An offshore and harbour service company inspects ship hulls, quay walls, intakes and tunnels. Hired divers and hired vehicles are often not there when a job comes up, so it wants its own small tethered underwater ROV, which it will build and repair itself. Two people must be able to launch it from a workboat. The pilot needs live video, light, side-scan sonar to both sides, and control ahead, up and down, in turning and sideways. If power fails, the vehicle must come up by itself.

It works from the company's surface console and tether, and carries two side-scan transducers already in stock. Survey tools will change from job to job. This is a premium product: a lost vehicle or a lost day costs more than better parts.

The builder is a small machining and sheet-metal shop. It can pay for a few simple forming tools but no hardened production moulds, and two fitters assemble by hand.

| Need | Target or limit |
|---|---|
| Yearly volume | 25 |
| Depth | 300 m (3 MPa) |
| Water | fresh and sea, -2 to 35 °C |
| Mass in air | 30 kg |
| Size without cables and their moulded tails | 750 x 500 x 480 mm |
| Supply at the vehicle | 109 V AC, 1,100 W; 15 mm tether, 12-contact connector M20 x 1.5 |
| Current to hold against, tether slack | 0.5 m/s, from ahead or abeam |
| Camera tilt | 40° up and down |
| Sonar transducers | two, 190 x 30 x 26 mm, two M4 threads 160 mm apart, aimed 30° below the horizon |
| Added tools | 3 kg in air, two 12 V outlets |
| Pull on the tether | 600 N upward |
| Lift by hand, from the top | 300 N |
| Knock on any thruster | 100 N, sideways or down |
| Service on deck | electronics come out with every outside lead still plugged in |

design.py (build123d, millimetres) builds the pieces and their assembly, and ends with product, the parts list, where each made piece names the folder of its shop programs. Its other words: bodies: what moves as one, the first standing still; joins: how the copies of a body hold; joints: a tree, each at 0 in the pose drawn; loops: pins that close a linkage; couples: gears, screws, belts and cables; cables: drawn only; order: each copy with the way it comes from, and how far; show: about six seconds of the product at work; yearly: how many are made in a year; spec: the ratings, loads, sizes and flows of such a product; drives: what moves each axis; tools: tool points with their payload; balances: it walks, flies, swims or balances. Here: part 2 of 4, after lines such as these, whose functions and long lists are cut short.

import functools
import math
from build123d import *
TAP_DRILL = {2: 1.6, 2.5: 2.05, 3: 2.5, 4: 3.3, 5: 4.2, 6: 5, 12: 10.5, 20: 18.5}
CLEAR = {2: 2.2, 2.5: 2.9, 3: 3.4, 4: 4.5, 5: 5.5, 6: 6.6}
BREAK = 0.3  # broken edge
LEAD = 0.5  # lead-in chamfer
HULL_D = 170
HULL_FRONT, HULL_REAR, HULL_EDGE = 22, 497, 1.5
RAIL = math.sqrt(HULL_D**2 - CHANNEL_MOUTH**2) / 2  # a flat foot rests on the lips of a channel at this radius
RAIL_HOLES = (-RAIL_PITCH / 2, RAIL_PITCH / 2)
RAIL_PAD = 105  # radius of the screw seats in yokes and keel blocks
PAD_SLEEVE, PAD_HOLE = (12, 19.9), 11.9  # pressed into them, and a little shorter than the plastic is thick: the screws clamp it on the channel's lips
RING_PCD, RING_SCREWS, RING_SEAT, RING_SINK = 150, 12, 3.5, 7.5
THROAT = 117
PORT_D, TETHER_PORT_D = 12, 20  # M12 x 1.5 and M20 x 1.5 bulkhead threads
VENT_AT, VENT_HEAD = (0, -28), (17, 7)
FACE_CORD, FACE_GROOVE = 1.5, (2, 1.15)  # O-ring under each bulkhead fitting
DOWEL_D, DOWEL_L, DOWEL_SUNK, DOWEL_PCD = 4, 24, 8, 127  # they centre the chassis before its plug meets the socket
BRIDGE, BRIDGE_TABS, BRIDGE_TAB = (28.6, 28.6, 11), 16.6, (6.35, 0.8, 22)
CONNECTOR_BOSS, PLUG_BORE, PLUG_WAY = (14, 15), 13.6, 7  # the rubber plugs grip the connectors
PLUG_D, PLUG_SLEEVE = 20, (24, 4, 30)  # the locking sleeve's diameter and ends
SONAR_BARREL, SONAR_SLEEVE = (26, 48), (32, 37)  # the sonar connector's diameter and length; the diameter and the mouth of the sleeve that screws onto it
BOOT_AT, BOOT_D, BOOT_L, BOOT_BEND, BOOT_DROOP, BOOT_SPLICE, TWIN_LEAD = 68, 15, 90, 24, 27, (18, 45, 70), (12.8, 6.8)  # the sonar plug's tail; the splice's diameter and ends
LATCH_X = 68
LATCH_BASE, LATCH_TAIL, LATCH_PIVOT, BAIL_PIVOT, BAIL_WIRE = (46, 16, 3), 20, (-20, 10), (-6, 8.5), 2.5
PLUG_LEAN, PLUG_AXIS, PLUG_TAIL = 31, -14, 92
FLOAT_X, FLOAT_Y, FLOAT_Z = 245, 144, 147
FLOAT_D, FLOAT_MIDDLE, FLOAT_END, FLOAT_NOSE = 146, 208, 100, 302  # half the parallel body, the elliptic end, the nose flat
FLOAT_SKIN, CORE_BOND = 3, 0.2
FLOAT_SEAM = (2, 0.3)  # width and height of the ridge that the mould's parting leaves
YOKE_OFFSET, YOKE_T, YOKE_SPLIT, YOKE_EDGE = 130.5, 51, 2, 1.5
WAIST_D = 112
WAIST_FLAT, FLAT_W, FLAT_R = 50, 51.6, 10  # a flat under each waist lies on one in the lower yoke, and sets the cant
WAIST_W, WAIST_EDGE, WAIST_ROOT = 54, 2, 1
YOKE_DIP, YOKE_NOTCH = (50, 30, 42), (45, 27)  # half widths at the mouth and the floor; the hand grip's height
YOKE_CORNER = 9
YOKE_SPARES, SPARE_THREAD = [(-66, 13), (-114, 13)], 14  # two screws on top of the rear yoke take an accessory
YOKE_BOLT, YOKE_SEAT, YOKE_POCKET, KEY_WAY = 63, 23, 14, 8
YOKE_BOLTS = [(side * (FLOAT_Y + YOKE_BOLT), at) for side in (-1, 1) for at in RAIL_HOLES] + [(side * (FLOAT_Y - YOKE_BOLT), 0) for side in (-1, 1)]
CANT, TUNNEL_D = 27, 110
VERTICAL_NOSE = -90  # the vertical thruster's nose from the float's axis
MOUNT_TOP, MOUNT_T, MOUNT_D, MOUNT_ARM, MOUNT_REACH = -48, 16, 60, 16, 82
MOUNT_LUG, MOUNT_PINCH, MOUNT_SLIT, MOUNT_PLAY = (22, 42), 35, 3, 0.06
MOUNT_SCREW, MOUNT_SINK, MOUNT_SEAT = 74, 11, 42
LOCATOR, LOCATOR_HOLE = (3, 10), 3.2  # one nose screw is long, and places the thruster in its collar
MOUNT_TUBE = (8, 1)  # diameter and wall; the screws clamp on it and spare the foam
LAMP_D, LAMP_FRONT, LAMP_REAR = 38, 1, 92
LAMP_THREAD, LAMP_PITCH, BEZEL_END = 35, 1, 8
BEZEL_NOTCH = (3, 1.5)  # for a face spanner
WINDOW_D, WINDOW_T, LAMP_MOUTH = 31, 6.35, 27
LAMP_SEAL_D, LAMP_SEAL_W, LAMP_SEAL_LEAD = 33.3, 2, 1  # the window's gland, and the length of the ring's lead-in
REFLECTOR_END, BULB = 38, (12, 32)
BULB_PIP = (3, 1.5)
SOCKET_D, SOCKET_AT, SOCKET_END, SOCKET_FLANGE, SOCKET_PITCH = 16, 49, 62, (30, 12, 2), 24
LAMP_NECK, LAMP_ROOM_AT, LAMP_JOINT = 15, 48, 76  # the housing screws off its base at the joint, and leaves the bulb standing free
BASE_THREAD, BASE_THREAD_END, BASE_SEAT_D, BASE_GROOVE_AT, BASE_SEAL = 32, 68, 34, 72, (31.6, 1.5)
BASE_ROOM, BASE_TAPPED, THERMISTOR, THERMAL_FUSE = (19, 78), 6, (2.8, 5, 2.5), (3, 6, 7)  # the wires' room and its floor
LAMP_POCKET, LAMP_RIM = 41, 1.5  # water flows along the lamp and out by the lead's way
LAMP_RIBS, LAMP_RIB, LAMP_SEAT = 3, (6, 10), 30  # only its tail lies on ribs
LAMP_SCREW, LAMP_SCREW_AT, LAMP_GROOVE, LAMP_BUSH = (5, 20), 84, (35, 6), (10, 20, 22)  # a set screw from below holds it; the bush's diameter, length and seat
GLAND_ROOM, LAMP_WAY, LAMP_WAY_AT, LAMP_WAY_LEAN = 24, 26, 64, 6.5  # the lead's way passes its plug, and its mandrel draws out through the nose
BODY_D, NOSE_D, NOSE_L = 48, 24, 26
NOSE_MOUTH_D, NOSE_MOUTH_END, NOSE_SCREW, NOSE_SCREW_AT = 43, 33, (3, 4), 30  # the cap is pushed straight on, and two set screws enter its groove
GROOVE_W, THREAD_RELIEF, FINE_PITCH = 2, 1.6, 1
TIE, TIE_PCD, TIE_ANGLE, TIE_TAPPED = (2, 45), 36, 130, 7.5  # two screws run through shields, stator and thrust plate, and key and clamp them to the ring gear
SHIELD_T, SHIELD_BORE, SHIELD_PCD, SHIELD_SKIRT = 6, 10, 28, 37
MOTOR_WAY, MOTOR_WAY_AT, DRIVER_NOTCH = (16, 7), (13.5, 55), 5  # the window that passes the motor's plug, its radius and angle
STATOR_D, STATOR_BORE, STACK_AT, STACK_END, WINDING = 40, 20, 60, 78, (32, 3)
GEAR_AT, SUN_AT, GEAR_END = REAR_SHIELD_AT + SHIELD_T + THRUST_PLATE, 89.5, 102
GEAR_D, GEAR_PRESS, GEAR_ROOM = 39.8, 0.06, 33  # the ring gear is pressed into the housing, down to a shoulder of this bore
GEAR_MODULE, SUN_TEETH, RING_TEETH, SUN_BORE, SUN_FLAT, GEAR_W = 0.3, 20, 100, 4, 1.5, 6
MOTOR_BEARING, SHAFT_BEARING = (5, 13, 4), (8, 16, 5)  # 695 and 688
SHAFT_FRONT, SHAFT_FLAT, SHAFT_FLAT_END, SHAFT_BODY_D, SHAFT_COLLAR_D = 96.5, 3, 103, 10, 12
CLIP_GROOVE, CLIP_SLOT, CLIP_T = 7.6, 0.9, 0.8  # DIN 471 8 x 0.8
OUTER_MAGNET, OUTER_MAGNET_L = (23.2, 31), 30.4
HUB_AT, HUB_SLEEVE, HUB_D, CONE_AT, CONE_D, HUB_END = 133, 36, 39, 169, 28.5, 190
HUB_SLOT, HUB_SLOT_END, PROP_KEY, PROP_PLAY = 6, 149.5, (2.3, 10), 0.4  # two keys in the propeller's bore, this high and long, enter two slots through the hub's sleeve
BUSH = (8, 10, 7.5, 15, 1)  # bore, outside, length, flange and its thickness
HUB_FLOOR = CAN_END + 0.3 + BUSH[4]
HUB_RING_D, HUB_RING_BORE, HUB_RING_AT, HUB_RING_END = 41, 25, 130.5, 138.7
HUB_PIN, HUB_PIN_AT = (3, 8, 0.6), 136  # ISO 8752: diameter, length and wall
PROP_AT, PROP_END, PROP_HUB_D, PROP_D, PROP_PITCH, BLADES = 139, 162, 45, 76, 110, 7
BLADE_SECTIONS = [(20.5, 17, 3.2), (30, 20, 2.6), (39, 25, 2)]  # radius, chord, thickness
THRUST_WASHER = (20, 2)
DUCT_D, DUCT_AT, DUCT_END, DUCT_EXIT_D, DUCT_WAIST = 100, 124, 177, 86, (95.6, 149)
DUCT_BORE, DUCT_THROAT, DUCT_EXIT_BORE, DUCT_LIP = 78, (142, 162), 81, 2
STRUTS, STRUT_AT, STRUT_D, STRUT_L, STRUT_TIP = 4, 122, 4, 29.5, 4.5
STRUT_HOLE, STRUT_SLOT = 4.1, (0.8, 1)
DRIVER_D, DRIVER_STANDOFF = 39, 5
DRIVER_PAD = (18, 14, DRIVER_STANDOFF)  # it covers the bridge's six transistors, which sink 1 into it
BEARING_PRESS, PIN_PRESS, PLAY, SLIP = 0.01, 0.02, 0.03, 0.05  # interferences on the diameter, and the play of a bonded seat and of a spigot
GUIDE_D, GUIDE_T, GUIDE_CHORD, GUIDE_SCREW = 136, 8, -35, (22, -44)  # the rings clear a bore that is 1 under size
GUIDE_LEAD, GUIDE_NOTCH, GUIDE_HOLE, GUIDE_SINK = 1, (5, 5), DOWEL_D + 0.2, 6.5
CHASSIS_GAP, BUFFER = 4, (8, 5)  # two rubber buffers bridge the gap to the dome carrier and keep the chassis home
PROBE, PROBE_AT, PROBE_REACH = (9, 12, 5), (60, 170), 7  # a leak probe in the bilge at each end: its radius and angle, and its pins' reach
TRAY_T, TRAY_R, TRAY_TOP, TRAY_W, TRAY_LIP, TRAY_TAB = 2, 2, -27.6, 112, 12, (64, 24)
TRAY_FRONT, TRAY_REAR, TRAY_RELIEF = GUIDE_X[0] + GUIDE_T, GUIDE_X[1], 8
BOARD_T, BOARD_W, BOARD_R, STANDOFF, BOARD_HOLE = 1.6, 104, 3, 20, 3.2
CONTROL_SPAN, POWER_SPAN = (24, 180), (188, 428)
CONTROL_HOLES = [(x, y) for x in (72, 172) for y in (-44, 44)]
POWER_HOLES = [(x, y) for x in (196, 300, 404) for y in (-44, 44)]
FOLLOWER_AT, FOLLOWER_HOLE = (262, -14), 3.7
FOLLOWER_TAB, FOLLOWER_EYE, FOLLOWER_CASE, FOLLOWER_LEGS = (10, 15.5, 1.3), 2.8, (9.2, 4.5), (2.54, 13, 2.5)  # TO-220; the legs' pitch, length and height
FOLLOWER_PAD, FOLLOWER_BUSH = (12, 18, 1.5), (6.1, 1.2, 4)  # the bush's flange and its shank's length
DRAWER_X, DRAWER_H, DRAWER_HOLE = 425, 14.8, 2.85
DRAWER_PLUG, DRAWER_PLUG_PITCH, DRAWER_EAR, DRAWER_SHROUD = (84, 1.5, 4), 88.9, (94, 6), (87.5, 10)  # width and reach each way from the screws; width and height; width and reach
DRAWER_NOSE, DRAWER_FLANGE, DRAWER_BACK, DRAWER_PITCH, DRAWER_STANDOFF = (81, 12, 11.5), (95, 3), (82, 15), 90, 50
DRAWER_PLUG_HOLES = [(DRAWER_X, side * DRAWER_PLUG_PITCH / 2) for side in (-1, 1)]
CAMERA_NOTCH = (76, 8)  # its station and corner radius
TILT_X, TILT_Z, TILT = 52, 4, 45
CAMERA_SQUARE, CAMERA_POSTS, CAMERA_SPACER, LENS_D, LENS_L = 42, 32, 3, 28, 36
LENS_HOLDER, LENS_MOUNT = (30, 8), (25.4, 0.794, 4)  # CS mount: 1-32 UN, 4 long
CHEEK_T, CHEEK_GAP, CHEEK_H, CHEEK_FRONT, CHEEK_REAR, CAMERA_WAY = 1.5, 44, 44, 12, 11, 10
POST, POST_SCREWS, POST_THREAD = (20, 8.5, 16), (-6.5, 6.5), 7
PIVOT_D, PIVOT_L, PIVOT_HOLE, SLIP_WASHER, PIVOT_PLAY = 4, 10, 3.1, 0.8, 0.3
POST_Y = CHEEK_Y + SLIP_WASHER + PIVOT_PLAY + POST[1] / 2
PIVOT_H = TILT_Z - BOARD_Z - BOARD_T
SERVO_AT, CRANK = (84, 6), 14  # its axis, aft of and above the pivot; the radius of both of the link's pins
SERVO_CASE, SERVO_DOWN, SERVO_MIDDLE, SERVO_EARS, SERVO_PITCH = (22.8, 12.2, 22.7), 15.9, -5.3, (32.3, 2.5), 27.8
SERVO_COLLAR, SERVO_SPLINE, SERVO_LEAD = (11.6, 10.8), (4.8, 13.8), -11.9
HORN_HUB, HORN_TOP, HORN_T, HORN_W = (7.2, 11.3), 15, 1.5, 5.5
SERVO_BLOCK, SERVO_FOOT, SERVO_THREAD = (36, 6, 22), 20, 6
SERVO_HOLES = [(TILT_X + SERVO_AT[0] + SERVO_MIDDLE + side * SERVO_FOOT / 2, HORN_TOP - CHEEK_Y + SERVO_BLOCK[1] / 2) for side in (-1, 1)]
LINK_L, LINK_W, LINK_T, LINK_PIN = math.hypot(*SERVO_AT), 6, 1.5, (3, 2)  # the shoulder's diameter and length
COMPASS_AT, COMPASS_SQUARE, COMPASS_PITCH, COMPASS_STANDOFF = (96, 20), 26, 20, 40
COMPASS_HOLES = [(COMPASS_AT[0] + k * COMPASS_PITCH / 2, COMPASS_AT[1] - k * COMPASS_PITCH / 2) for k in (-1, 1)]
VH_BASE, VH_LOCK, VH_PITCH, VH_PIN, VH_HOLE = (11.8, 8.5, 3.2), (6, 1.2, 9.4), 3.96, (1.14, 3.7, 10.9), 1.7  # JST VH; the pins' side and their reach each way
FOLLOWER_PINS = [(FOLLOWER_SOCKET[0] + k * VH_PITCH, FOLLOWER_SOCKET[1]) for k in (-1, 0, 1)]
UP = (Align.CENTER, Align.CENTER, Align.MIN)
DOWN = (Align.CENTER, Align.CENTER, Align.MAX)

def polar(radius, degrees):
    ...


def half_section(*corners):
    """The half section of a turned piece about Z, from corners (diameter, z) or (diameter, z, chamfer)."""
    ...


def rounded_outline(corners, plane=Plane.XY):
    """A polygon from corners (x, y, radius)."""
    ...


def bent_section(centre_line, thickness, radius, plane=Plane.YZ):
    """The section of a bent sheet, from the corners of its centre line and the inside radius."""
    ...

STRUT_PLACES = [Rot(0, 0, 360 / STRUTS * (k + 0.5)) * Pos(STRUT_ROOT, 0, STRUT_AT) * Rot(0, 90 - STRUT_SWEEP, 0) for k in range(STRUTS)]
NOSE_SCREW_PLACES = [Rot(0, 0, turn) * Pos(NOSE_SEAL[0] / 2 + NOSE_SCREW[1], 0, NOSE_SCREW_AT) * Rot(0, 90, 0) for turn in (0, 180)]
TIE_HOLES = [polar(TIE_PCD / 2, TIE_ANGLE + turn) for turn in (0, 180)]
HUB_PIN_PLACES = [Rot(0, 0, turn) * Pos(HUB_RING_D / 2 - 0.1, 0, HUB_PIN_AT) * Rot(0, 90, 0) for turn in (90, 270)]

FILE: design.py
def make_propeller_hub():
    magnet, room = OUTER_MAGNET[1] + 0.05, OUTER_MAGNET[0] + 1
    with BuildPart() as hub:
        revolve(half_section((magnet, HUB_AT, BREAK), (HUB_SLEEVE, HUB_AT, BREAK), (HUB_SLEEVE, PROP_END), (HUB_D, PROP_END), (HUB_D, CONE_AT), (CONE_D, HUB_END),
                             (BUSH[1], HUB_END, BREAK), (BUSH[1], HUB_FLOOR, BREAK), (room, HUB_FLOOR), (room, PROP_END), (magnet, PROP_END)), Axis.Z)
        with Locations((0, 0, HUB_AT)):  # drive the propeller
            Box(HUB_D, HUB_SLOT, HUB_SLOT_END - HUB_AT, align=UP, mode=Mode.SUBTRACT)
        with Locations(HUB_PIN_PLACES[0]):
            Hole(HUB_PIN[0] / 2)
    return hub.part


def make_hub_ring():
    """Keeps the propeller on. Two spring pins lock ring, hub and outer magnet rotor in both senses of rotation; they punch out inward."""
    floor, bore = PROP_END - OUTER_MAGNET_L - 0.1, HUB_SLEEVE + 0.1
    with BuildPart() as ring:
        revolve(half_section((HUB_RING_BORE, HUB_RING_AT), (HUB_RING_D, HUB_RING_AT, 1), (HUB_RING_D, HUB_RING_END, BREAK), (bore, HUB_RING_END, BREAK), (bore, floor), (HUB_RING_BORE, floor)), Axis.Z)
        with Locations(HUB_PIN_PLACES[0]):
            Hole(HUB_PIN[0] / 2)
    return ring.part


def make_outer_magnet():
    """The plain collar of its jacket has the cross holes."""
    with BuildPart() as rotor:
        add(make_sleeve(*OUTER_MAGNET, PROP_END - OUTER_MAGNET_L, PROP_END))
        with Locations(HUB_PIN_PLACES[0]):
            Hole(HUB_PIN[0] / 2)
    return rotor.part


@functools.cache
def make_right_propeller():
    middle = (PROP_AT + PROP_END) / 2 + 1
    with BuildPart() as blade:
        for radius, chord, thickness in BLADE_SECTIONS:
            with BuildSketch(Plane.YZ.offset(radius)), Locations((0, middle)):
                SlotOverall(chord, thickness, rotation=math.degrees(math.atan(PROP_PITCH / (2 * math.pi * radius))))
        loft()
        Cylinder(PROP_D / 2, 2 * HUB_END, mode=Mode.INTERSECT)
    with BuildPart() as propeller:
        revolve(half_section((0, PROP_AT), (PROP_HUB_D, PROP_AT, 2), (PROP_HUB_D, PROP_END, 2), (0, PROP_END)), Axis.Z)
        with PolarLocations(0, BLADES):
            add(blade.part)
        with Locations((0, 0, PROP_AT)):
            Hole((HUB_SLEEVE + PROP_PLAY) / 2)
            with PolarLocations((HUB_SLEEVE + PROP_PLAY) / 2, 2):
                Box(2 * PROP_KEY[0], HUB_SLOT - PROP_PLAY, PROP_KEY[1], align=UP)
    return propeller.part


def make_left_propeller():
    with BuildPart() as propeller:
        add(mirror(make_right_propeller(), Plane.XZ, mode=Mode.PRIVATE))
    return propeller.part


def make_thrust_washer():
    with BuildPart() as washer:
        Cylinder(THRUST_WASHER[0] / 2, THRUST_WASHER[1], align=UP)
        Hole(CLEAR[5] / 2)
    return washer.part


def make_duct():
    r, bore = DUCT_D / 2, DUCT_BORE / 2
    with BuildPart() as duct:
        with BuildSketch(Plane.XZ):
            with BuildLine():
                lip = RadiusArc((r - DUCT_LIP, DUCT_AT), (r, DUCT_AT + DUCT_LIP), -DUCT_LIP)
                ThreePointArc(lip @ 1, (DUCT_WAIST[0] / 2, DUCT_WAIST[1]), (DUCT_EXIT_D / 2, DUCT_END))
                Polyline((DUCT_EXIT_D / 2, DUCT_END), (DUCT_EXIT_BORE / 2, DUCT_END), (bore, DUCT_THROAT[1]), (bore, DUCT_THROAT[0]))
                bell = TangentArc((bore, DUCT_THROAT[0]), (r - 2 * DUCT_LIP, DUCT_AT), tangent=(0, -1))
                Line(bell @ 1, lip @ 0)
            make_face()
        revolve(axis=Axis.Z)
        with Locations(*STRUT_PLACES):
            Cylinder(STRUT_HOLE / 2, DUCT_D / 2, align=UP, mode=Mode.SUBTRACT)
    return duct.part


def make_duct_strut():
    """Cold-drawn rod, screwed into the housing through the duct, which four of them pin in place."""
    with BuildPart() as strut:
        revolve(half_section((0, -STRUT_TIP), (STRUT_D, -STRUT_TIP, LEAD), (STRUT_D, STRUT_L, BREAK), (0, STRUT_L)), Axis.Z)
        with Locations((0, 0, STRUT_L)):
            Box(2 * STRUT_D, *STRUT_SLOT, align=DOWN, mode=Mode.SUBTRACT)
    return strut.part


def make_driver_board():
    """It lies face down on the front shield; the motor's lead comes up through the notch."""
    radius, angle = MOTOR_WAY_AT
    with BuildPart() as board:
        with BuildSketch():
            Circle(DRIVER_D / 2)
            SlotCenterPoint(polar(DRIVER_D / 2, -angle), polar(radius, -angle), DRIVER_NOTCH, mode=Mode.SUBTRACT)
            with PolarLocations(SHIELD_PCD / 2, 2):
                Circle(2.7 / 2, mode=Mode.SUBTRACT)
        extrude(amount=BOARD_T)
    return board.part


def make_driver_pad():
    """Soft and insulating; it leads the bridge's heat into the front shield."""
    with BuildPart() as pad:
        Box(*DRIVER_PAD, align=DOWN)
    return pad.part


def make_motor_stator():
    coil, overhang = WINDING
    with BuildPart() as stator:
        revolve(half_section((STATOR_BORE, STACK_AT), (STATOR_BORE + 2, STACK_AT), (STATOR_BORE + 2, STACK_AT - overhang, 1), (coil, STACK_AT - overhang, 1), (coil, STACK_AT), (STATOR_D, STACK_AT),
                             (STATOR_D, STACK_END, 0.2), (coil, STACK_END), (coil, STACK_END + overhang, 1), (STATOR_BORE + 2, STACK_END + overhang, 1), (STATOR_BORE + 2, STACK_END), (STATOR_BORE, STACK_END)), Axis.Z)
        with Locations(*[(*at, STACK_AT) for at in TIE_HOLES]):  # each behind a tooth
            Hole(CLEAR[TIE[0]] / 2)
    return stator.part


def make_sleeve(bore, outside, start, end):
    """A plain ring with broken edges: magnet rotors and bearing rings."""
    with BuildPart() as sleeve:
        revolve(half_section((bore, start, 0.2), (outside, start, 0.2), (outside, end, 0.2), (bore, end, 0.2)), Axis.Z)
    return sleeve.part


def flatted_bore(diameter, flat, start):
    with BuildSketch(Plane.XY.offset(start)) as bore:
        Circle(diameter / 2)
        split(bisect_by=Plane.YZ.offset(flat), keep=Keep.BOTTOM)
    return bore.sketch


def make_sun_gear():
    with BuildPart() as gear:
        with Locations((0, 0, SUN_AT)):
            Cylinder(GEAR_MODULE * SUN_TEETH / 2, GEAR_W, align=UP)
        extrude(flatted_bore(SUN_BORE, SUN_FLAT + PLAY, SUN_AT), GEAR_W, mode=Mode.SUBTRACT)
    return gear.part


def make_ring_gear():
    """Its straight knurl, which keys it in the housing, is left out"""
    bore = GEAR_MODULE * RING_TEETH
    with BuildPart() as gear:
        revolve(half_section((bore, GEAR_AT, 0.2), (GEAR_D, GEAR_AT, 0.2), (GEAR_D, GEAR_END, LEAD), (bore, GEAR_END, 0.2)), Axis.Z)
        with Locations(*[(*at, GEAR_AT) for at in TIE_HOLES]):
            Cylinder(TIE[0] / 2, TIE_TAPPED, align=UP, mode=Mode.SUBTRACT)
    return gear.part


def make_planet_carrier():
    planet = GEAR_MODULE * (RING_TEETH - SUN_TEETH) / 2
    with BuildPart() as carrier:
        revolve(half_section((0, SHAFT_FRONT), (28, SHAFT_FRONT), (28, SHAFT_FRONT + 3), (14, SHAFT_FRONT + 3), (14, SHAFT_FLAT_END), (0, SHAFT_FLAT_END)), Axis.Z)
        with Locations((0, 0, SUN_AT)), PolarLocations((GEAR_MODULE * SUN_TEETH + planet) / 2, 3):
            Cylinder(planet / 2 - 0.1, GEAR_W, align=UP)
            Cylinder(2, SHAFT_FRONT - SUN_AT, align=UP)
        extrude(flatted_bore(SHAFT_BEARING[0] + PLAY, SHAFT_FLAT + PLAY, SHAFT_FRONT), SHAFT_FLAT_END - SHAFT_FRONT, mode=Mode.SUBTRACT)
    return carrier.part


def make_circlip():
    inner = CLIP_GROOVE / 2
    with BuildPart() as clip:
        with BuildSketch():
            with Locations((0, 0.3)):
                Circle(inner + 1.2)
            with Locations((0, -inner - 0.6)):
                RectangleRounded(6.6, 4, 1)
            Circle(inner, mode=Mode.SUBTRACT)
            Rectangle(1.8, 2 * inner, align=(Align.CENTER, Align.MAX), mode=Mode.SUBTRACT)
        extrude(amount=CLIP_T)
    return clip.part


def make_bush():
    bore, outside, length, flange, thickness = BUSH
    with BuildPart() as bush:
        revolve(half_section((bore, thickness, BREAK), (flange, thickness), (flange, 0), (outside, 0), (outside, thickness - length, BREAK), (bore, thickness - length)), Axis.Z)
    return bush.part


# ---------------------------------------------------------------- floats, yokes and lamps

@functools.cache
def float_body(inset=0):
    """The float before its openings are cut, or the room inside a skin of that thickness."""
    r, waist, length = FLOAT_D / 2 - inset, WAIST_D / 2 - inset, FLOAT_END - inset
    edge, root, half = 1.5 if inset else WAIST_EDGE, WAIST_ROOT + inset, WAIST_W / 2 + inset
    grooves = [corner for at in (-YOKE_OFFSET, YOKE_OFFSET) for corner in ((at - half, r, edge), (at - half, waist, root), (at + half, waist, root), (at + half, r, edge))]
    with BuildPart() as body:
        with BuildSketch():
            with Locations((-FLOAT_MIDDLE, 0), (FLOAT_MIDDLE, 0)):
                Ellipse(length, r)
            split(bisect_by=Plane.XZ, keep=Keep.BOTTOM)
            Rectangle(2 * FLOAT_MIDDLE, 2 * FLOAT_D, mode=Mode.SUBTRACT)
            add(rounded_outline([(-FLOAT_MIDDLE, 0, 0), (-FLOAT_MIDDLE, r, 0), *grooves, (FLOAT_MIDDLE, r, 0), (FLOAT_MIDDLE, 0, 0)][::-1]))
            split(bisect_by=Plane.YZ.offset(inset - FLOAT_NOSE))
        revolve(axis=Axis.X)
        half, top = FLAT_W / 2 + inset, inset - WAIST_FLAT
        for at in (-YOKE_OFFSET, YOKE_OFFSET):
            flat = rounded_outline([(at - half, -waist - 1, 0), (at + half, -waist - 1, 0), (at + half, top, inset), (at - half, top, inset)], Plane.XZ)
            extrude(flat, waist, both=True, mode=Mode.SUBTRACT)
        if not inset:
            fillet([edge for edge in body.edges().filter_by(Axis.X) if abs(edge.center().Z + WAIST_FLAT) < 1e-3], FLAT_R)
    return body.part


def float_plan(height, proud):
    with BuildSketch(Plane.XY.offset(height)) as plan:
        with BuildLine():
            for side in (-1, 1):
                EllipticalCenterArc((side * FLOAT_MIDDLE, 0), FLOAT_END + proud, FLOAT_D / 2 + proud, -90 * side, arc_size=180)
                Line((-FLOAT_MIDDLE, side * (FLOAT_D / 2 + proud)), (FLOAT_MIDDLE, side * (FLOAT_D / 2 + proud)))
        make_face()
    return plan.sketch


@functools.cache
def float_outside():
    """The seam is a low ridge, which is scraped off in the waists and at the nose."""
    width, height = FLOAT_SEAM
    with BuildPart() as outside:
        loft([float_plan(-width, -height), float_plan(0, height), float_plan(width, -height)], ruled=True)
        with Locations((-YOKE_OFFSET, 0), (YOKE_OFFSET, 0)):
            Box(WAIST_W + 3 * WAIST_EDGE, 2 * FLOAT_D, FLOAT_D, mode=Mode.SUBTRACT)
        split(bisect_by=Plane.YZ.offset(WAIST_EDGE - FLOAT_NOSE))
        add(float_body())
    return outside.part


def mount_pocket():
    with BuildSketch() as pocket:
        SlotOverall(2 * MOUNT_REACH + 2, MOUNT_ARM + 2)
    return pocket.sketch


LAMP_SCREW_PLACE = Pos(LAMP_SCREW_AT - FLOAT_NOSE, 0, 0) * Rot(180, 0, 0)
LAMP_WAY_PLACE = Pos(LAMP_WAY_AT - FLOAT_NOSE, 0, 0) * Rot(0, 0, -LAMP_WAY_LEAN) * Rot(0, 90, 0)


def make_float_skin():
    with BuildPart() as skin:
        add(float_outside())
        add(float_body(FLOAT_SKIN), mode=Mode.SUBTRACT)
        Hole(TUNNEL_D / 2)
        extrude(mount_pocket(), FLOAT_D, dir=(0, 0, -1), mode=Mode.SUBTRACT)
        with Locations((-MOUNT_SCREW, 0), (MOUNT_SCREW, 0)):
            Cylinder(MOUNT_SINK / 2, FLOAT_D, align=UP, mode=Mode.SUBTRACT)
        with Locations(Plane.YZ.offset(-FLOAT_NOSE)):
            Cylinder(LAMP_POCKET / 2, 4 * FLOAT_SKIN, mode=Mode.SUBTRACT)
            Cone(LAMP_POCKET / 2 + LAMP_RIM, LAMP_POCKET / 2, LAMP_RIM, align=UP, mode=Mode.SUBTRACT)
        with Locations(LAMP_SCREW_PLACE):
            Cylinder(MOUNT_SINK / 2, FLOAT_D, align=UP, mode=Mode.SUBTRACT)
    return skin.part


def make_float_core():
    """Rigid polyurethane, poured into the skin, to which it bonds, round waxed mandrels that all draw straight out through the skin's openings."""
    with BuildPart() as core:
        add(float_body(FLOAT_SKIN + CORE_BOND))
        Hole(TUNNEL_D / 2)
        extrude(Pos(0, 0, MOUNT_TOP) * mount_pocket(), FLOAT_D, dir=(0, 0, -1), mode=Mode.SUBTRACT)
        with Locations((-MOUNT_SCREW, 0, MOUNT_SEAT), (MOUNT_SCREW, 0, MOUNT_SEAT)):
            Cylinder(MOUNT_SINK / 2, FLOAT_D, align=UP, mode=Mode.SUBTRACT)
            Cylinder(MOUNT_TUBE[0] / 2 + 0.05, FLOAT_D, align=DOWN, mode=Mode.SUBTRACT)
        with Locations(Plane.YZ.offset(-FLOAT_NOSE)):
            Cylinder(LAMP_POCKET / 2, LAMP_REAR + GLAND_ROOM, align=UP, mode=Mode.SUBTRACT)
            with Locations((0, 0, LAMP_REAR - LAMP_SEAT)), PolarLocations(LAMP_D / 2, LAMP_RIBS, 270):
                Box(*LAMP_RIB, LAMP_SEAT + GLAND_ROOM, align=UP)
            Cylinder(LAMP_D / 2 + 0.1, LAMP_REAR, align=UP, mode=Mode.SUBTRACT)
        with Locations(LAMP_WAY_PLACE):
            Cylinder(LAMP_WAY / 2, FLOAT_NOSE - LAMP_WAY_AT, align=UP, mode=Mode.SUBTRACT)
        with Locations(LAMP_SCREW_PLACE):
            Cylinder(CLEAR[5] / 2, LAMP_BUSH[2], align=UP, mode=Mode.SUBTRACT)
            with Locations((0, 0, LAMP_BUSH[2])):
                Cylinder(LAMP_BUSH[0] / 2 + 0.05, FLOAT_D, align=UP, mode=Mode.SUBTRACT)
    return core.part


def waist_section():
    with BuildSketch() as section:
        Circle(WAIST_D / 2)
        split(bisect_by=Plane.XZ.offset(WAIST_FLAT), keep=Keep.BOTTOM)
        fillet(section.vertices().group_by(Axis.Y)[0], FLAT_R)
    return section.sketch


def yoke_outline(upper):
    """Half a yoke, seen from ahead, about the middle of its split."""
    r, way = FLOAT_D / 2, 1 if upper else -1
    if upper:
        window = [(-YOKE_DIP[0], r), (-YOKE_DIP[1], YOKE_DIP[2]), (YOKE_DIP[1], YOKE_DIP[2]), (YOKE_DIP[0], r)]
    else:
        window = [(YOKE_NOTCH[0], 0), (YOKE_NOTCH[1], RAIL_PAD - FLOAT_Z), (-YOKE_NOTCH[1], RAIL_PAD - FLOAT_Z), (-YOKE_NOTCH[0], 0)]
    with BuildSketch() as outline:
        SlotCenterToCenter(2 * FLOAT_Y, FLOAT_D)
        with Locations(*[Pos(side * FLOAT_Y, 0) * Rot(0, 0, -side * CANT) for side in (-1, 1)]):
            add(waist_section(), mode=Mode.SUBTRACT)
        add(rounded_outline([(x, y, YOKE_CORNER * (k in (1, 2))) for k, (x, y) in enumerate(window)]), mode=Mode.SUBTRACT)
        with Locations((0, -FLOAT_Z)):
            Circle(HULL_D / 2, mode=Mode.SUBTRACT)
        with Locations((0, way * (YOKE_SPLIT / 2 + r))):
            Rectangle(4 * FLOAT_Y, 2 * r, mode=Mode.INTERSECT)
        fillet([v for v in outline.vertices() if abs(v.X) < FLOAT_Y / 2 and abs(abs(v.Y) - r) < 1e-3], YOKE_CORNER)
    return outline.sketch


SPARE_PLACES = [Pos(x, FLOAT_D / 2, z) * Rot(-90, 0, 0) for x, z in YOKE_SPARES]


def yoke_half(upper):
    with BuildPart() as yoke:
        extrude(yoke_outline(upper), YOKE_T / 2, both=True)
        chamfer(yoke.edges().filter_by(Plane.XY), YOKE_EDGE)
        with Locations(Plane.XZ if not upper else Plane.XZ.rotated((180, 0, 0))):
            with Locations(*YOKE_BOLTS):
                Hole(CLEAR[5] / 2, FLOAT_D)
            with Locations(*[(*at, YOKE_SEAT) for at in YOKE_BOLTS]):
                Cylinder(YOKE_POCKET / 2, FLOAT_D, align=UP, mode=Mode.SUBTRACT)
            with Locations(*[(0, at) for at in RAIL_HOLES]):
                Hole((KEY_WAY if upper else PAD_HOLE) / 2, FLOAT_D)
        if upper:
            with Locations(*SPARE_PLACES):
                Cylinder(4 / 2, SPARE_THREAD, align=DOWN, mode=Mode.SUBTRACT)
                Cylinder(TAP_DRILL[4] / 2, SPARE_THREAD + 2, align=DOWN, mode=Mode.SUBTRACT)
    return yoke.part


def make_upper_yoke():
    return yoke_half(True)


def make_lower_yoke():
    return yoke_half(False)


def mount_outline():
    with BuildSketch() as outline:
        Circle(MOUNT_D / 2)
        SlotOverall(2 * MOUNT_REACH, MOUNT_ARM)
        Rectangle(*MOUNT_LUG, align=(Align.CENTER, Align.MIN))
        fillet([v for v in outline.vertices() if abs(Vector(v).length - MOUNT_D / 2) < 1e-3 and abs(v.Y) > 1], 4.5)
    return outline.sketch


LOCATOR_PLACE = Pos(0, 0, VERTICAL_NOSE - MOUNT_TOP) * Rot(0, 0, 180 / STRUTS) * NOSE_SCREW_PLACES[1] * Pos(0, 0, LOCATOR[1] - NOSE_SCREW[1])


def make_thruster_mount():
    """Split collar that holds a vertical thruster in its tunnel"""
    with BuildPart() as mount:
        extrude(mount_outline(), MOUNT_T, dir=(0, 0, -1))
        Hole((BODY_D + MOUNT_PLAY) / 2)
        Box(MOUNT_SLIT, MOUNT_D, MOUNT_T, align=(Align.CENTER, Align.MIN, Align.MAX), mode=Mode.SUBTRACT)
        with Locations((-MOUNT_SCREW, 0), (MOUNT_SCREW, 0)):
            Hole(5 / 2)
        with Locations(Plane.YZ * Pos(MOUNT_PINCH, -MOUNT_T / 2)):
            Cylinder(CLEAR[4] / 2, MOUNT_LUG[0], align=UP, mode=Mode.SUBTRACT)
            Cylinder(4 / 2, MOUNT_LUG[0], align=DOWN, mode=Mode.SUBTRACT)
        with Locations(LOCATOR_PLACE):
            Cylinder(LOCATOR_HOLE / 2, 2 * LOCATOR[1], mode=Mode.SUBTRACT)
    return mount.part


def make_mount_tube():
    with BuildPart() as tube:
        Cylinder(MOUNT_TUBE[0] / 2, MOUNT_SEAT - MOUNT_TOP, align=UP)
        Hole(MOUNT_TUBE[0] / 2 - MOUNT_TUBE[1])
    return tube.part


BASE_MOUTH, BASE_FLOOR = BASE_THREAD_END + GROOVE_W - LEAD, SOCKET_END - 1.5  # the ends of the housing's rear thread


def make_lamp_housing():
    """The dish behind the window is the reflector: it reaches round behind the filament, and is polished and left bare."""
    seat, seal = BEZEL_END + WINDOW_T, BEZEL_END + LAMP_SEAL_W
    bore = WINDOW_D + SLIP  # it centres the window and backs the O-ring
    front_core, rear_core = LAMP_THREAD - 1.1 * LAMP_PITCH, BASE_THREAD - 1.1 * LAMP_PITCH
    with BuildPart() as housing:
        revolve(half_section((LAMP_THREAD, LAMP_FRONT, BREAK), (LAMP_D, LAMP_FRONT, LEAD), (LAMP_D, LAMP_JOINT, BREAK), (BASE_SEAT_D + 1, LAMP_JOINT), (BASE_SEAT_D, LAMP_JOINT - 1.5), (BASE_SEAT_D, BASE_MOUTH),
                             (BASE_THREAD, BASE_MOUTH), (BASE_THREAD, BASE_FLOOR), (rear_core, BASE_FLOOR), (rear_core, LAMP_ROOM_AT), (LAMP_NECK, LAMP_ROOM_AT, 1),
                             (LAMP_NECK, seat), (bore, seat), (bore, seal, 0.1), (LAMP_SEAL_D, seal), (LAMP_SEAL_D, BEZEL_END), (front_core, BEZEL_END - LAMP_SEAL_LEAD),
                             (front_core, BEZEL_END - 1.5), (LAMP_THREAD, BEZEL_END - 1.5)), Axis.Z)
        with BuildSketch(Plane.XZ):
            with BuildLine():
                dish = TangentArc((LAMP_MOUTH / 2, seat), (LAMP_NECK / 2, REFLECTOR_END), tangent=(0, 1))
                Polyline(dish @ 1, (0, REFLECTOR_END), (0, seat), dish @ 0)
            make_face()
        revolve(axis=Axis.Z, mode=Mode.SUBTRACT)
    return housing.part


LAMP_CATCH = [LAMP_SCREW_AT + side * LAMP_GROOVE[1] / 2 for side in (-1, 1)]

def make_lamp_base():
    """It carries socket, thermistor, thermal fuse and gland, so that no wire turns when the housing is screwed on."""
    relief, land, shoulder = BASE_THREAD - THREAD_RELIEF, BASE_SEAT_D - SLIP, BASE_THREAD_END + GROOVE_W
    groove, catch = (BASE_GROOVE_AT, BASE_GROOVE_AT + GROOVE_W), LAMP_CATCH
    with BuildPart() as base:
        revolve(half_section((BASE_ROOM[0], SOCKET_END, BREAK), (BASE_THREAD, SOCKET_END, 0.7), (BASE_THREAD, BASE_THREAD_END), (relief, BASE_THREAD_END), (relief, shoulder), (land, shoulder, LEAD),
                             (land, groove[0]), (BASE_SEAL[0], groove[0]), (BASE_SEAL[0], groove[1]), (land, groove[1]), (land, LAMP_JOINT), (LAMP_D, LAMP_JOINT, BREAK),
                             (LAMP_D, catch[0]), (LAMP_GROOVE[0], catch[0]), (LAMP_GROOVE[0], catch[1]), (LAMP_D, catch[1]), (LAMP_D, LAMP_REAR, 1),
                             (PORT_D, LAMP_REAR), (PORT_D, BASE_ROOM[1]), BASE_ROOM), Axis.Z)
        with Locations((0, 0, SOCKET_END)), PolarLocations(SOCKET_PITCH / 2, 2):
            Cylinder(2.5 / 2, BASE_TAPPED, align=UP, mode=Mode.SUBTRACT)
            Cylinder(TAP_DRILL[2.5] / 2, BASE_TAPPED + 1.5, align=UP, mode=Mode.SUBTRACT)
    return base.part


def make_lamp_bezel():
    nose = LAMP_SEAL_D - 0.2  # it clears the lead-in and closes the gland
    with BuildPart() as bezel:
        revolve(half_section((LAMP_MOUTH + 3, LAMP_FRONT, BREAK), (LAMP_THREAD, LAMP_FRONT, BREAK), (LAMP_THREAD, BEZEL_END - 2.4), (nose, BEZEL_END - 1.7), (nose, BEZEL_END), (LAMP_MOUTH, BEZEL_END), (LAMP_MOUTH, BEZEL_END - 1)), Axis.Z)
        with Locations((0, 0, LAMP_FRONT)):
            Box(LAMP_D, *BEZEL_NOTCH, align=UP, mode=Mode.SUBTRACT)
        with BuildSketch(Plane.YZ), Locations((0, LAMP_FRONT)):  # breaks the notches' edges
            Trapezoid(BEZEL_NOTCH[0] + 2 * BREAK, 2 * BREAK, 45, align=(Align.CENTER, Align.MIN))
        extrude(amount=LAMP_D / 2, both=True, mode=Mode.SUBTRACT)
    return bezel.part


def make_lamp_window():
    with BuildPart() as window:
        revolve(half_section((0, BEZEL_END), (WINDOW_D, BEZEL_END, 0.2), (WINDOW_D, BEZEL_END + WINDOW_T, 0.2), (0, BEZEL_END + WINDOW_T)), Axis.Z)
    return window.part


def make_lamp_socket():
    with BuildPart() as socket:
        revolve(half_section((0, SOCKET_AT), (SOCKET_D, SOCKET_AT, LEAD), (SOCKET_D, SOCKET_END), (0, SOCKET_END)), Axis.Z)
        with BuildSketch(Plane.XY.offset(SOCKET_END)):
            SlotOverall(*SOCKET_FLANGE[:2])
            with PolarLocations(SOCKET_PITCH / 2, 2):
                Circle(CLEAR[2.5] / 2, mode=Mode.SUBTRACT)
        extrude(amount=-SOCKET_FLANGE[2])
    return socket.part


def make_thermistor():
    with BuildPart() as thermistor:
        Box(*THERMISTOR, align=UP)
    return thermistor.part


def make_thermal_fuse():
    with BuildPart() as fuse:
        Box(*THERMAL_FUSE, align=UP)
    return fuse.part


def make_lamp_bulb():
    with BuildPart() as bulb:
        with Locations((0, 0, SOCKET_AT)):
            Cylinder(BULB[0] / 2, BULB[1], align=DOWN)
        fillet(bulb.edges().sort_by(Axis.Z)[0], 5.5)
        with Locations((0, 0, SOCKET_AT - BULB[1] - BULB_PIP[1])):
            Cone(BULB_PIP[0] / 4, BULB_PIP[0] / 2, BULB_PIP[1] + 0.5, align=UP)
    return bulb.part


# ---------------------------------------------------------------- electronics chassis and camera

def guide_window():
    with BuildSketch() as window:
        Circle(THROAT / 2)
        split(bisect_by=Plane.YZ.offset(GUIDE_CHORD))
        fillet(window.vertices().group_by(Axis.X)[0], 5)
    return window.sketch


def make_guide_ring():
    """Rim and dowel holes are chamfered on the face that goes in first."""
    with BuildPart() as ring:
        revolve(half_section((0, 0), (GUIDE_D, 0), (GUIDE_D, GUIDE_T, GUIDE_LEAD), (0, GUIDE_T)), Axis.Z)
        extrude(guide_window(), GUIDE_T, mode=Mode.SUBTRACT)
        with BuildSketch(), Locations((-GUIDE_D / 2, 0)):  # for the hull's rib
            SlotOverall(2 * GUIDE_NOTCH[1], GUIDE_NOTCH[0])
        extrude(amount=GUIDE_T, mode=Mode.SUBTRACT)
        with Locations(*[(GUIDE_SCREW[1], side * GUIDE_SCREW[0]) for side in (-1, 1)]):
            Hole(4 / 2)
        with Locations(polar(*PROBE_AT)):
            Hole(3 / 2)
        with Locations((0, 0, GUIDE_T)), PolarLocations(DOWEL_PCD / 2, 2, 90):
            CounterSinkHole(GUIDE_HOLE / 2, GUIDE_SINK / 2, counter_sink_angle=90)
    return ring.part


def make_chassis_buffer():
    """Its stem is pushed into a dowel hole of the front ring."""
    stem = GUIDE_HOLE + 0.3
    with BuildPart() as buffer:
        revolve(half_section((0, -6), (stem, -6, LEAD), (stem, 0), (BUFFER[0], 0), (*BUFFER, 1), (0, BUFFER[1])), Axis.Z)
    return buffer.part


def make_leak_probe():
    with BuildPart() as probe:
        Box(*PROBE, align=UP)
        Hole(BOARD_HOLE / 2)
        with Locations(*[Plane.YZ * Pos(side * PROBE[1] / 3, PROBE[2] / 2) for side in (-1, 1)]):
            Cylinder(0.6, PROBE_REACH, align=UP)
    return probe.part


def make_chassis_plug():
    """About its screws, on the board's face; its contacts are left out"""
    width, ahead, aft = DRAWER_PLUG
    mouth = (DRAWER_NOSE[2] - 2.5, DRAWER_NOSE[0] + 0.6, DRAWER_NOSE[1] + 0.6)
    with BuildPart() as plug:
        with Locations((aft, 0)):
            Box(ahead + aft, width, DRAWER_H, align=(Align.MAX, Align.CENTER, Align.MIN))
            Box(ahead + aft + 1, *DRAWER_EAR, align=(Align.MAX, Align.CENTER, Align.MIN))
            Box(DRAWER_SHROUD[1] - aft, DRAWER_SHROUD[0], DRAWER_H, align=(Align.MIN, Align.CENTER, Align.MIN))
        with Locations((DRAWER_SHROUD[1], 0, DRAWER_H / 2)):
            Box(*mouth, align=(Align.MAX, Align.CENTER, Align.CENTER), mode=Mode.SUBTRACT)
        chamfer(plug.faces().sort_by(Axis.X)[-1].inner_wires()[0].edges(), 0.8)
        with GridLocations(0, DRAWER_PLUG_PITCH, 1, 2):
            Hole(DRAWER_HOLE / 2)
    return plug.part


def make_stern_socket():
    """Its flange stands on z = 0, its nose points up; its contacts and floating bushes are left out"""
    with BuildPart() as socket:
        Box(DRAWER_H, *DRAWER_FLANGE, align=UP)
        Box(DRAWER_H, *DRAWER_BACK, align=DOWN)
        with Locations((0, 0, DRAWER_FLANGE[1])):
            Box(DRAWER_NOSE[1], DRAWER_NOSE[0], DRAWER_NOSE[2], align=UP)
        chamfer(socket.faces().sort_by(Axis.Z)[-1].edges(), 0.8)
        with GridLocations(0, DRAWER_PITCH, 1, 2):
            Hole(DRAWER_HOLE / 2)
    return socket.part


_half = TRAY_T / 2
TRAY_LIPS = [(side * (TRAY_W / 2 - _half), z) for side, z in ((-1, TRAY_LIP), (-1, -_half), (1, -_half), (1, TRAY_LIP))]
TRAY_TABS = [(TRAY_FRONT + _half, -TRAY_TAB[1]), (TRAY_FRONT + _half, -_half), (TRAY_REAR - _half, -_half), (TRAY_REAR - _half, -TRAY_TAB[1])]


def make_chassis_tray():
    """Its top face lies on z = 0; the lips are bent up, the end tabs down."""
    middle, length = (TRAY_FRONT + TRAY_REAR) / 2, TRAY_REAR - TRAY_FRONT
    with BuildPart() as tray:
        extrude(bent_section(TRAY_LIPS, TRAY_T, TRAY_R, Plane.YZ.offset(middle)), length / 2 - TRAY_RELIEF, both=True)
        extrude(bent_section(TRAY_TABS, TRAY_T, TRAY_R, Plane.XZ), TRAY_TAB[0] / 2, both=True)
        with Locations(*CONTROL_HOLES, *POWER_HOLES):
            Hole(CLEAR[3] / 2)
        with Locations(FOLLOWER_AT):
            Hole(FOLLOWER_HOLE / 2)
        with Locations(*[Plane.YZ * Pos(side * GUIDE_SCREW[0], GUIDE_SCREW[1] - TRAY_TOP) for side in (-1, 1)]):
            Hole(CLEAR[4] / 2, HULL_REAR)
    return tray.part


POST_HOLES = [(TILT_X + x, side * POST_Y) for side in (-1, 1) for x in POST_SCREWS]


def board_outline(span, notched=False):
    front, rear, half, notch = *span, BOARD_W / 2, POST_Y - POST[1] / 2
    bay = [(front, notch, BOARD_R), (CAMERA_NOTCH[0], notch, CAMERA_NOTCH[1]), (CAMERA_NOTCH[0], -notch, CAMERA_NOTCH[1]), (front, -notch, BOARD_R)]
    return rounded_outline([(front, -half, BOARD_R), (rear, -half, BOARD_R), (rear, half, BOARD_R), (front, half, BOARD_R), *bay * notched])


def make_control_board():
    with BuildPart() as board:
        extrude(board_outline(CONTROL_SPAN, True), BOARD_T)
        with Locations(*CONTROL_HOLES, *POST_HOLES, *COMPASS_HOLES, *SERVO_HOLES):
            Hole(BOARD_HOLE / 2)
    return board.part


def make_power_board():
    with BuildPart() as board:
        extrude(board_outline(POWER_SPAN), BOARD_T)
        with Locations(*POWER_HOLES):
            Hole(BOARD_HOLE / 2)
        with Locations(*DRAWER_PLUG_HOLES):
            Hole(DRAWER_HOLE / 2)
        with Locations(*FOLLOWER_PINS):
            Hole(VH_HOLE / 2)
    return board.part


def post_outline():
    return rounded_outline([(-POST[0] / 2, 0, 0), (POST[0] / 2, 0, 0), (POST[0] / 2, POST[2], 4), (-POST[0] / 2, POST[2], 4)], Plane.XZ)


def make_camera_post():
    with BuildPart() as post:
        extrude(post_outline(), POST[1] / 2, both=True)
        with Locations(Plane.XZ * Pos(0, PIVOT_H)):
            Hole((PIVOT_D + PLAY) / 2)
        with Locations(*[(x, 0) for x in POST_SCREWS]):
            Cylinder(3 / 2, POST_THREAD, align=UP, mode=Mode.SUBTRACT)
            Cylinder(TAP_DRILL[3] / 2, POST_THREAD + 2, align=UP, mode=Mode.SUBTRACT)
    return post.part


CHEEK_LINE = [(x, side * (CHEEK_GAP + CHEEK_T) / 2) for x, side in ((CHEEK_REAR, -1), (-CHEEK_FRONT - CHEEK_T / 2, -1), (-CHEEK_FRONT - CHEEK_T / 2, 1), (CHEEK_REAR, 1))]
CAMERA_BACK = -CHEEK_FRONT - CHEEK_T


def make_camera_cradle():
    """About the tilt axis."""
    with BuildPart() as cradle:
        extrude(bent_section(CHEEK_LINE, CHEEK_T, CHEEK_T, Plane.XY), CHEEK_H / 2, both=True)
        fillet(cradle.edges().filter_by(Axis.Y).group_by(Axis.X)[-1], CHEEK_REAR)
        with Locations(Plane.XZ * Pos(0, CRANK)):  # the link's pin, in the port cheek
            Cylinder(CLEAR[2] / 2, CHEEK_GAP, align=UP, mode=Mode.SUBTRACT)
        with Locations(Plane.XZ):
            Hole(PIVOT_HOLE / 2)
        with Locations(Plane.YZ):
            Hole(CAMERA_WAY / 2)
            with GridLocations(CAMERA_POSTS, CAMERA_POSTS, 2, 2):
                Hole(CLEAR[2.5] / 2)
    return cradle.part


def link_outline():
    with BuildSketch() as outline:
        SlotCenterToCenter(LINK_L, LINK_W)
    return outline.sketch


def make_tilt_link():
    with BuildPart() as link:
        extrude(link_outline(), LINK_T)
        with GridLocations(LINK_L, 0, 2, 1):
            Hole((LINK_PIN[0] + PLAY) / 2)
    return link.part


SERVO_H = PIVOT_H + SERVO_AT[1]


def servo_mount_outline():
    """About the servo's middle, with y up; the servo drops into the fork."""
    length, _, height = SERVO_BLOCK
    gap, floor, top = SERVO_CASE[0] / 2 + 0.3, -SERVO_CASE[1] / 2 - 0.3, height - SERVO_H
    half = [(length / 2, -SERVO_H, 0), (length / 2, top, 2), (gap, top, 1), (gap, floor, 0.5)]
    return rounded_outline(half + [(-x, y, r) for x, y, r in half[::-1]])


def make_servo_mount():
    with BuildPart() as mount:
        extrude(servo_mount_outline(), SERVO_BLOCK[1])
        with GridLocations(SERVO_PITCH, 0, 2, 1):
            Hole(2 / 2)
        with Locations(*[Plane((side * SERVO_FOOT / 2, -SERVO_H, SERVO_BLOCK[1] / 2), z_dir=(0, 1, 0)) for side in (-1, 1)]):
            Cylinder(3 / 2, SERVO_THREAD, align=UP, mode=Mode.SUBTRACT)
            Cylinder(TAP_DRILL[3] / 2, SERVO_THREAD + 1.5, align=UP, mode=Mode.SUBTRACT)
    return mount.part


def make_servo_case():
    with BuildPart() as case:
        with Locations((SERVO_MIDDLE, 0, -SERVO_DOWN)):
            Box(*SERVO_CASE, align=UP)
        fillet(case.edges().filter_by(Axis.Z), 0.6)
        with Locations((SERVO_MIDDLE, 0)):
            Box(SERVO_EARS[0], SERVO_CASE[1], SERVO_EARS[1], align=UP)
            with GridLocations(SERVO_PITCH, 0, 2, 1):
                Hole(CLEAR[2] / 2)
        Cylinder(SERVO_COLLAR[0] / 2, SERVO_COLLAR[1], align=UP)
        with Locations((0, 0, SERVO_COLLAR[1])):
            Cylinder((SERVO_SPLINE[0] + SLIP) / 2, 2, align=DOWN, mode=Mode.SUBTRACT)
    return case.part


def make_servo_output():
    """The splined shaft with its one-armed horn, which is screwed on."""
    hub, foot = HORN_HUB
    with BuildPart() as output:
        revolve(half_section((0, SERVO_COLLAR[1] - 2), (SERVO_SPLINE[0], SERVO_COLLAR[1] - 2), (SERVO_SPLINE[0], foot), (hub, foot), (hub, HORN_TOP), (hub / 2, HORN_TOP), (hub / 2, HORN_TOP + 1, BREAK), (0, HORN_TOP + 1)), Axis.Z)
        with BuildSketch(Plane.XY.offset(HORN_TOP)):
            SlotCenterPoint((0, CRANK / 2), (0, CRANK), HORN_W)
            with Locations((0, CRANK)):
                Circle(CLEAR[2] / 2, mode=Mode.SUBTRACT)
        extrude(amount=-HORN_T)
    return output.part


FOLLOWER_END = FOLLOWER_TAB[1] - FOLLOWER_EYE


def make_follower():
    """Its legs are sleeved, and soldered to the cores of its lead."""
    pitch, reach, height = FOLLOWER_LEGS
    with BuildPart() as transistor:
        with Locations((0, FOLLOWER_END)):
            Box(*FOLLOWER_TAB, align=(Align.CENTER, Align.MAX, Align.MIN))
            Box(FOLLOWER_TAB[0], *FOLLOWER_CASE, align=(Align.CENTER, Align.MAX, Align.MIN))
        Hole(FOLLOWER_HOLE / 2)
        with Locations(*[Plane.XZ.offset(-FOLLOWER_END) * Pos(k * pitch, height) for k in (-1, 0, 1)]):
            Cylinder(1.2, reach, align=DOWN)
    return transistor.part


def make_follower_pad():
    with BuildPart() as pad:
        with Locations((0, FOLLOWER_END - FOLLOWER_TAB[1] / 2)):
            Box(*FOLLOWER_PAD, align=DOWN)
        Hole(FOLLOWER_HOLE / 2)
    return pad.part


def make_follower_bush():
    (flange, thick, length), shank, bore = FOLLOWER_BUSH, FOLLOWER_HOLE - 0.15, 2.6
    with BuildPart() as bush:
        revolve(half_section((bore, -length), (shank, -length, 0.2), (shank, 0), (flange, 0), (flange, thick), (bore, thick)), Axis.Z)
    return bush.part


def make_follower_header():
    side, below, above = VH_PIN
    with BuildPart() as header:
        Box(*VH_BASE, align=UP)
        with Locations((0, (VH_BASE[1] - VH_LOCK[1]) / 2)):
            Box(*VH_LOCK, align=UP)
        with Locations((0, 0, -below)), GridLocations(VH_PITCH, 0, 3, 1):
            Box(side, side, below + above, align=UP)
    return header.part


LENS_SEAT = CAMERA_SPACER + BOARD_T + LENS_HOLDER[1]


def make_camera_board():
    """Looks along +z from the cradle's face."""
    with BuildPart() as board:
        with Locations((0, 0, CAMERA_SPACER)):
            Box(CAMERA_SQUARE, CAMERA_SQUARE, BOARD_T, align=UP)
            Box(9, 5, CAMERA_SPACER - 0.5, align=DOWN)
        with Locations((0, 0, CAMERA_SPACER + BOARD_T)):
            Cylinder(LENS_HOLDER[0] / 2, LENS_HOLDER[1], align=UP)
            Cylinder(LENS_MOUNT[0] / 2, LENS_HOLDER[1], align=UP, mode=Mode.SUBTRACT)
        with GridLocations(CAMERA_POSTS, CAMERA_POSTS, 2, 2):
            Cylinder(2.5, CAMERA_SPACER, align=UP)
            Hole(2.5 / 2)
    return board.part


def make_camera_lens():
    base, tail = CAMERA_SPACER + BOARD_T, LENS_SEAT - LENS_MOUNT[2]
    with BuildPart() as lens:
        revolve(half_section((0, tail), (LENS_MOUNT[0], tail), (LENS_MOUNT[0], LENS_SEAT), (LENS_D, LENS_SEAT), (LENS_D, base + LENS_L, 1), (LENS_D - 8, base + LENS_L),
                             (LENS_D - 10, base + LENS_L - 2), (10, base + LENS_L - 4), (0, base + LENS_L - 3)), Axis.Z)
    return lens.part


def make_bridge_rectifier():
    with BuildPart() as bridge:
        Box(*BRIDGE, align=UP)
        fillet(bridge.edges().filter_by(Axis.Z), 3)
        with GridLocations(BRIDGE_TABS, BRIDGE_TABS, 2, 2):
            Box(*BRIDGE_TAB, align=UP)
        Hole(5.2 / 2)
    return bridge.part


def make_compass():
    with BuildPart() as compass:
        Box(COMPASS_SQUARE, COMPASS_SQUARE, BOARD_T, align=UP)
        with Locations((0, 0, BOARD_T)):
            Box(10, 10, 2, align=UP)
            with Locations((COMPASS_SQUARE / 2 - 2.5, 0)):
                Box(5, 11, 4, align=UP)
        with GridLocations(COMPASS_PITCH, COMPASS_PITCH, 2, 2):
            Hole(BOARD_HOLE / 2)
    return compass.part


# ---------------------------------------------------------------- bought fittings; a bulkhead seats on z = 0 with its thread down

def face_groove(thread=PORT_D):
    outside = thread + 2 * FACE_GROOVE[0]
    return half_section((thread, 0), (outside, 0), (outside, FACE_GROOVE[1]), (thread, FACE_GROOVE[1]))


def make_bulkhead(thread=PORT_D, flats=19, boss=CONNECTOR_BOSS, collar=3):
    with BuildPart() as bulkhead:
        with BuildSketch():
            RegularPolygon(flats / 2, 6, major_radius=False)
        extrude(amount=collar)
        Cylinder(boss[0] / 2, boss[1], align=UP)
        Cylinder(thread / 2, 10, align=DOWN)
        revolve(face_groove(thread), Axis.Z, mode=Mode.SUBTRACT)
        with Locations((0, 0, -10)):
            Cylinder(thread / 4, 10, align=UP, mode=Mode.SUBTRACT)
    return bulkhead.part


SONAR_BOSS = SONAR_BARREL[1] + CONNECTOR_BOSS[1] - 3


def make_sonar_connector():
    """The end of its barrel is threaded for the locking sleeve"""
    d, length = SONAR_BARREL
    with BuildPart() as connector:
        add(make_bulkhead(flats=d - 2, boss=(CONNECTOR_BOSS[0], SONAR_BOSS), collar=8))
        revolve(half_section((0, 8), (d - 3, 8), (d - 3, 12), (d, 14), (d, length, 1), (0, length)), Axis.Z)
    return connector.part


PLUG_SOCKET = [(0, CONNECTOR_BOSS[1]), (PLUG_BORE, CONNECTOR_BOSS[1]), (PLUG_BORE, 3)]


def make_straight_plug():
    with BuildPart() as plug:
        revolve(half_section(*PLUG_SOCKET, (PLUG_D, 3, 1), (PLUG_D, 32), (12, 46, 1), (0, 46)), Axis.Z)
        Hole(PLUG_WAY / 2)
    return plug.part


def make_plug_sleeve():
    """Its bayonet, which locks on the connector, is left out"""
    d, start, end = PLUG_SLEEVE
    with BuildPart() as sleeve:
        revolve(half_section((PLUG_D, start), (d, start, LEAD), (d, end, 1.5), (PLUG_D, end)), Axis.Z)
    return sleeve.part


def make_blanking_cap():
    with BuildPart() as cap:
        revolve(half_section(*PLUG_SOCKET, (PLUG_D, 3, 1), (PLUG_D, 24, 2), (0, 24)), Axis.Z)
    return cap.part


def make_locking_sleeve():
    """Screwed onto the connector, its cone draws the plug down on the barrel's end."""
    bore, (d, mouth) = SONAR_BARREL[0], SONAR_SLEEVE
    with BuildPart() as sleeve:
        revolve(half_section((bore, mouth), (d, mouth, 1), (d, BOOT_AT - 4), (d - 3, BOOT_AT), (PLUG_D, BOOT_AT), (bore, BOOT_AT - 6)), Axis.Z)
    return sleeve.part


BOOT = Pos(-BOOT_BEND, 0, BOOT_AT) * Rot(0, -BOOT_DROOP, 0) * Pos(BOOT_BEND, 0, 0)


def make_sonar_plug():
    """Its moulded tail droops, and holds the splice at which the two leads part."""
    bend, (splice, start, stop) = Axis((-BOOT_BEND, 0, BOOT_AT), (0, -1, 0)), BOOT_SPLICE
    body, foot = SONAR_BARREL[0] - 2, SONAR_BARREL[1]
    with BuildSketch() as leads:
        SlotOverall(*TWIN_LEAD, rotation=90)
    with BuildPart() as plug:
        revolve(half_section((0, SONAR_BOSS), (PLUG_BORE, SONAR_BOSS), (PLUG_BORE, foot), (body, foot, LEAD), (body, BOOT_AT - body + PLUG_D), (PLUG_D, BOOT_AT), (0, BOOT_AT)), Axis.Z)
        with BuildSketch(Plane.XY.offset(BOOT_AT)):
            Circle(BOOT_D / 2)
        revolve(axis=bend, revolution_arc=BOOT_DROOP)
        tail = half_section((0, 0), (BOOT_D, 0), (BOOT_D, start - 5), (splice, start), (splice, stop), (BOOT_D, BOOT_L), (0, BOOT_L))
        revolve(BOOT * tail, Axis.Z.located(BOOT))
        extrude(leads.sketch, BOOT_AT, mode=Mode.SUBTRACT)
        revolve(Pos(0, 0, BOOT_AT) * leads.sketch, bend, BOOT_DROOP, mode=Mode.SUBTRACT)
        extrude(BOOT * leads.sketch, BOOT_L, mode=Mode.SUBTRACT)
    return plug.part


def make_angle_plug():
    with BuildPart() as plug:
        with Locations((0, 0, 3)):
            Cylinder(11.5, 21, align=UP)
        fillet(plug.edges().sort_by(Axis.Z)[-1], 6)
        tail = half_section((0, 0), (20, 0), (20, 38), (17, 41), (15, PLUG_TAIL - 16), (16, PLUG_TAIL - 15), (15, PLUG_TAIL, 2), (0, PLUG_TAIL))
        revolve(Pos(0, 0, -PLUG_AXIS) * Rot(0, 90, 0) * tail, Axis((0, 0, -PLUG_AXIS), (1, 0, 0)))
        Cylinder(PLUG_BORE / 2, CONNECTOR_BOSS[1], align=UP, mode=Mode.SUBTRACT)
        with Locations(Plane.YZ * Pos(0, -PLUG_AXIS)):
            Cylinder(PLUG_WAY / 2, PLUG_TAIL, align=UP, mode=Mode.SUBTRACT)
    return plug.part


def make_depth_sensor():
    """Screwed in from outside, so that the sea presses it onto its seal."""
    with BuildPart() as sensor:
        with BuildSketch():
            RegularPolygon(8.5, 6, major_radius=False)
        extrude(amount=7)
        Cylinder(PORT_D / 2, 10, align=DOWN)
        revolve(face_groove(), Axis.Z, mode=Mode.SUBTRACT)
        with Locations((0, 0, 7)):
            Cylinder(1.5, 4, align=DOWN, mode=Mode.SUBTRACT)
    return sensor.part


def make_relief_valve():
    """Its sprung poppet, drawn as one with it, opens outward into the key's socket. Two turns out, its cross hole lets the hull's pressure off while the thread still holds; a pump takes its place for the vacuum test"""
    d, high = VENT_HEAD
    with BuildPart() as plug:
        revolve(half_section((0, -1), (4, -1), (4, -10), (PORT_D, -10, 1), (PORT_D, 0), (d, 0), (d, high, 1), (5, high), (5, 1), (0, 1)), Axis.Z)
        revolve(face_groove(), Axis.Z, mode=Mode.SUBTRACT)
        with Locations(Plane.XZ * Pos(0, -2.5)):
            Hole(1)
        with BuildSketch(Plane.XY.offset(high)):
            RegularPolygon(3, 6, major_radius=False)
        extrude(amount=-4.5, mode=Mode.SUBTRACT)
    return plug.part


def make_penetrator():
    with BuildPart() as gland:
        with BuildSketch():
            RegularPolygon(8.5, 6, major_radius=False)
        extrude(amount=6)
        Cylinder(7, 18, align=UP)
        Cylinder(PORT_D / 2, 10, align=DOWN)
        revolve(face_groove(), Axis.Z, mode=Mode.SUBTRACT)
        Hole(3.05)
    return gland.part


def make_latch_base():
    with BuildPart() as base:
        with Locations((LATCH_TAIL, 0)):
            Box(*LATCH_BASE, align=(Align.MAX, Align.CENTER, Align.MIN))
        with BuildSketch(Plane.XZ):
            with Locations(LATCH_PIVOT):
                Circle(3.5)
                Rectangle(7, LATCH_PIVOT[1], align=(Align.CENTER, Align.MAX))
        extrude(amount=LATCH_BASE[1] / 2, both=True)
        with Locations((0, 0, LATCH_BASE[2])):
            Box(2 * LATCH_BASE[0], LATCH_BASE[1] - 3, 15, align=UP, mode=Mode.SUBTRACT)
        with Locations(*[(x, 0) for x in RAIL_HOLES]):
            Hole(CLEAR[6] / 2)
        with Locations(Plane.XZ * Pos(*LATCH_PIVOT)):
            Hole(BAIL_WIRE / 2 + 0.05)
    return base.part


def make_latch_lever():
    """Lever and wire bail, shut: the bail pulls on a line below the lever's pivot, past dead centre."""
    half, face, under = LATCH_BASE[1] / 2 + 1.5, -LATCH_X - BAIL_WIRE / 2, RING_PCD / 2 - RAIL - 3.6 - BAIL_WIRE / 2
    side = [(BAIL_PIVOT[0], half - 1, BAIL_PIVOT[1]), (BAIL_PIVOT[0], half + 3.5, BAIL_PIVOT[1]), (face + 24, half + 2, 11), (face, half, 1), (face, half - 1, under)]
    with BuildPart() as lever:
        extrude(rounded_outline([(-25, 6, 3), (1, 6, 2), (7, 12, 1), (7, 15, 0), (-25, 15, 3)], Plane.XZ), half, both=True)
        Box(60, LATCH_BASE[1], 13.5, align=UP, mode=Mode.SUBTRACT)
        with Locations((RAIL_HOLES[0], 0)):
            Hole(5.5)
        with Locations(Plane.XZ * Pos(*LATCH_PIVOT)):
            Cylinder(BAIL_WIRE / 2, 2 * half + 1)
        revolve(half_section((0, 15), (4, 15), (4, 18), (9, 18, LEAD), (9, 21, LEAD), (0, 21)), Axis.Z)  # safety screw
        with BuildLine() as path:
            FilletPolyline(*side, *[(x, -y, z) for x, y, z in side[::-1]], radius=3)
        with BuildSketch(Plane(side[0], z_dir=(0, 1, 0))):
            Circle(BAIL_WIRE / 2)
        sweep(path=path.wire())
    return lever.part
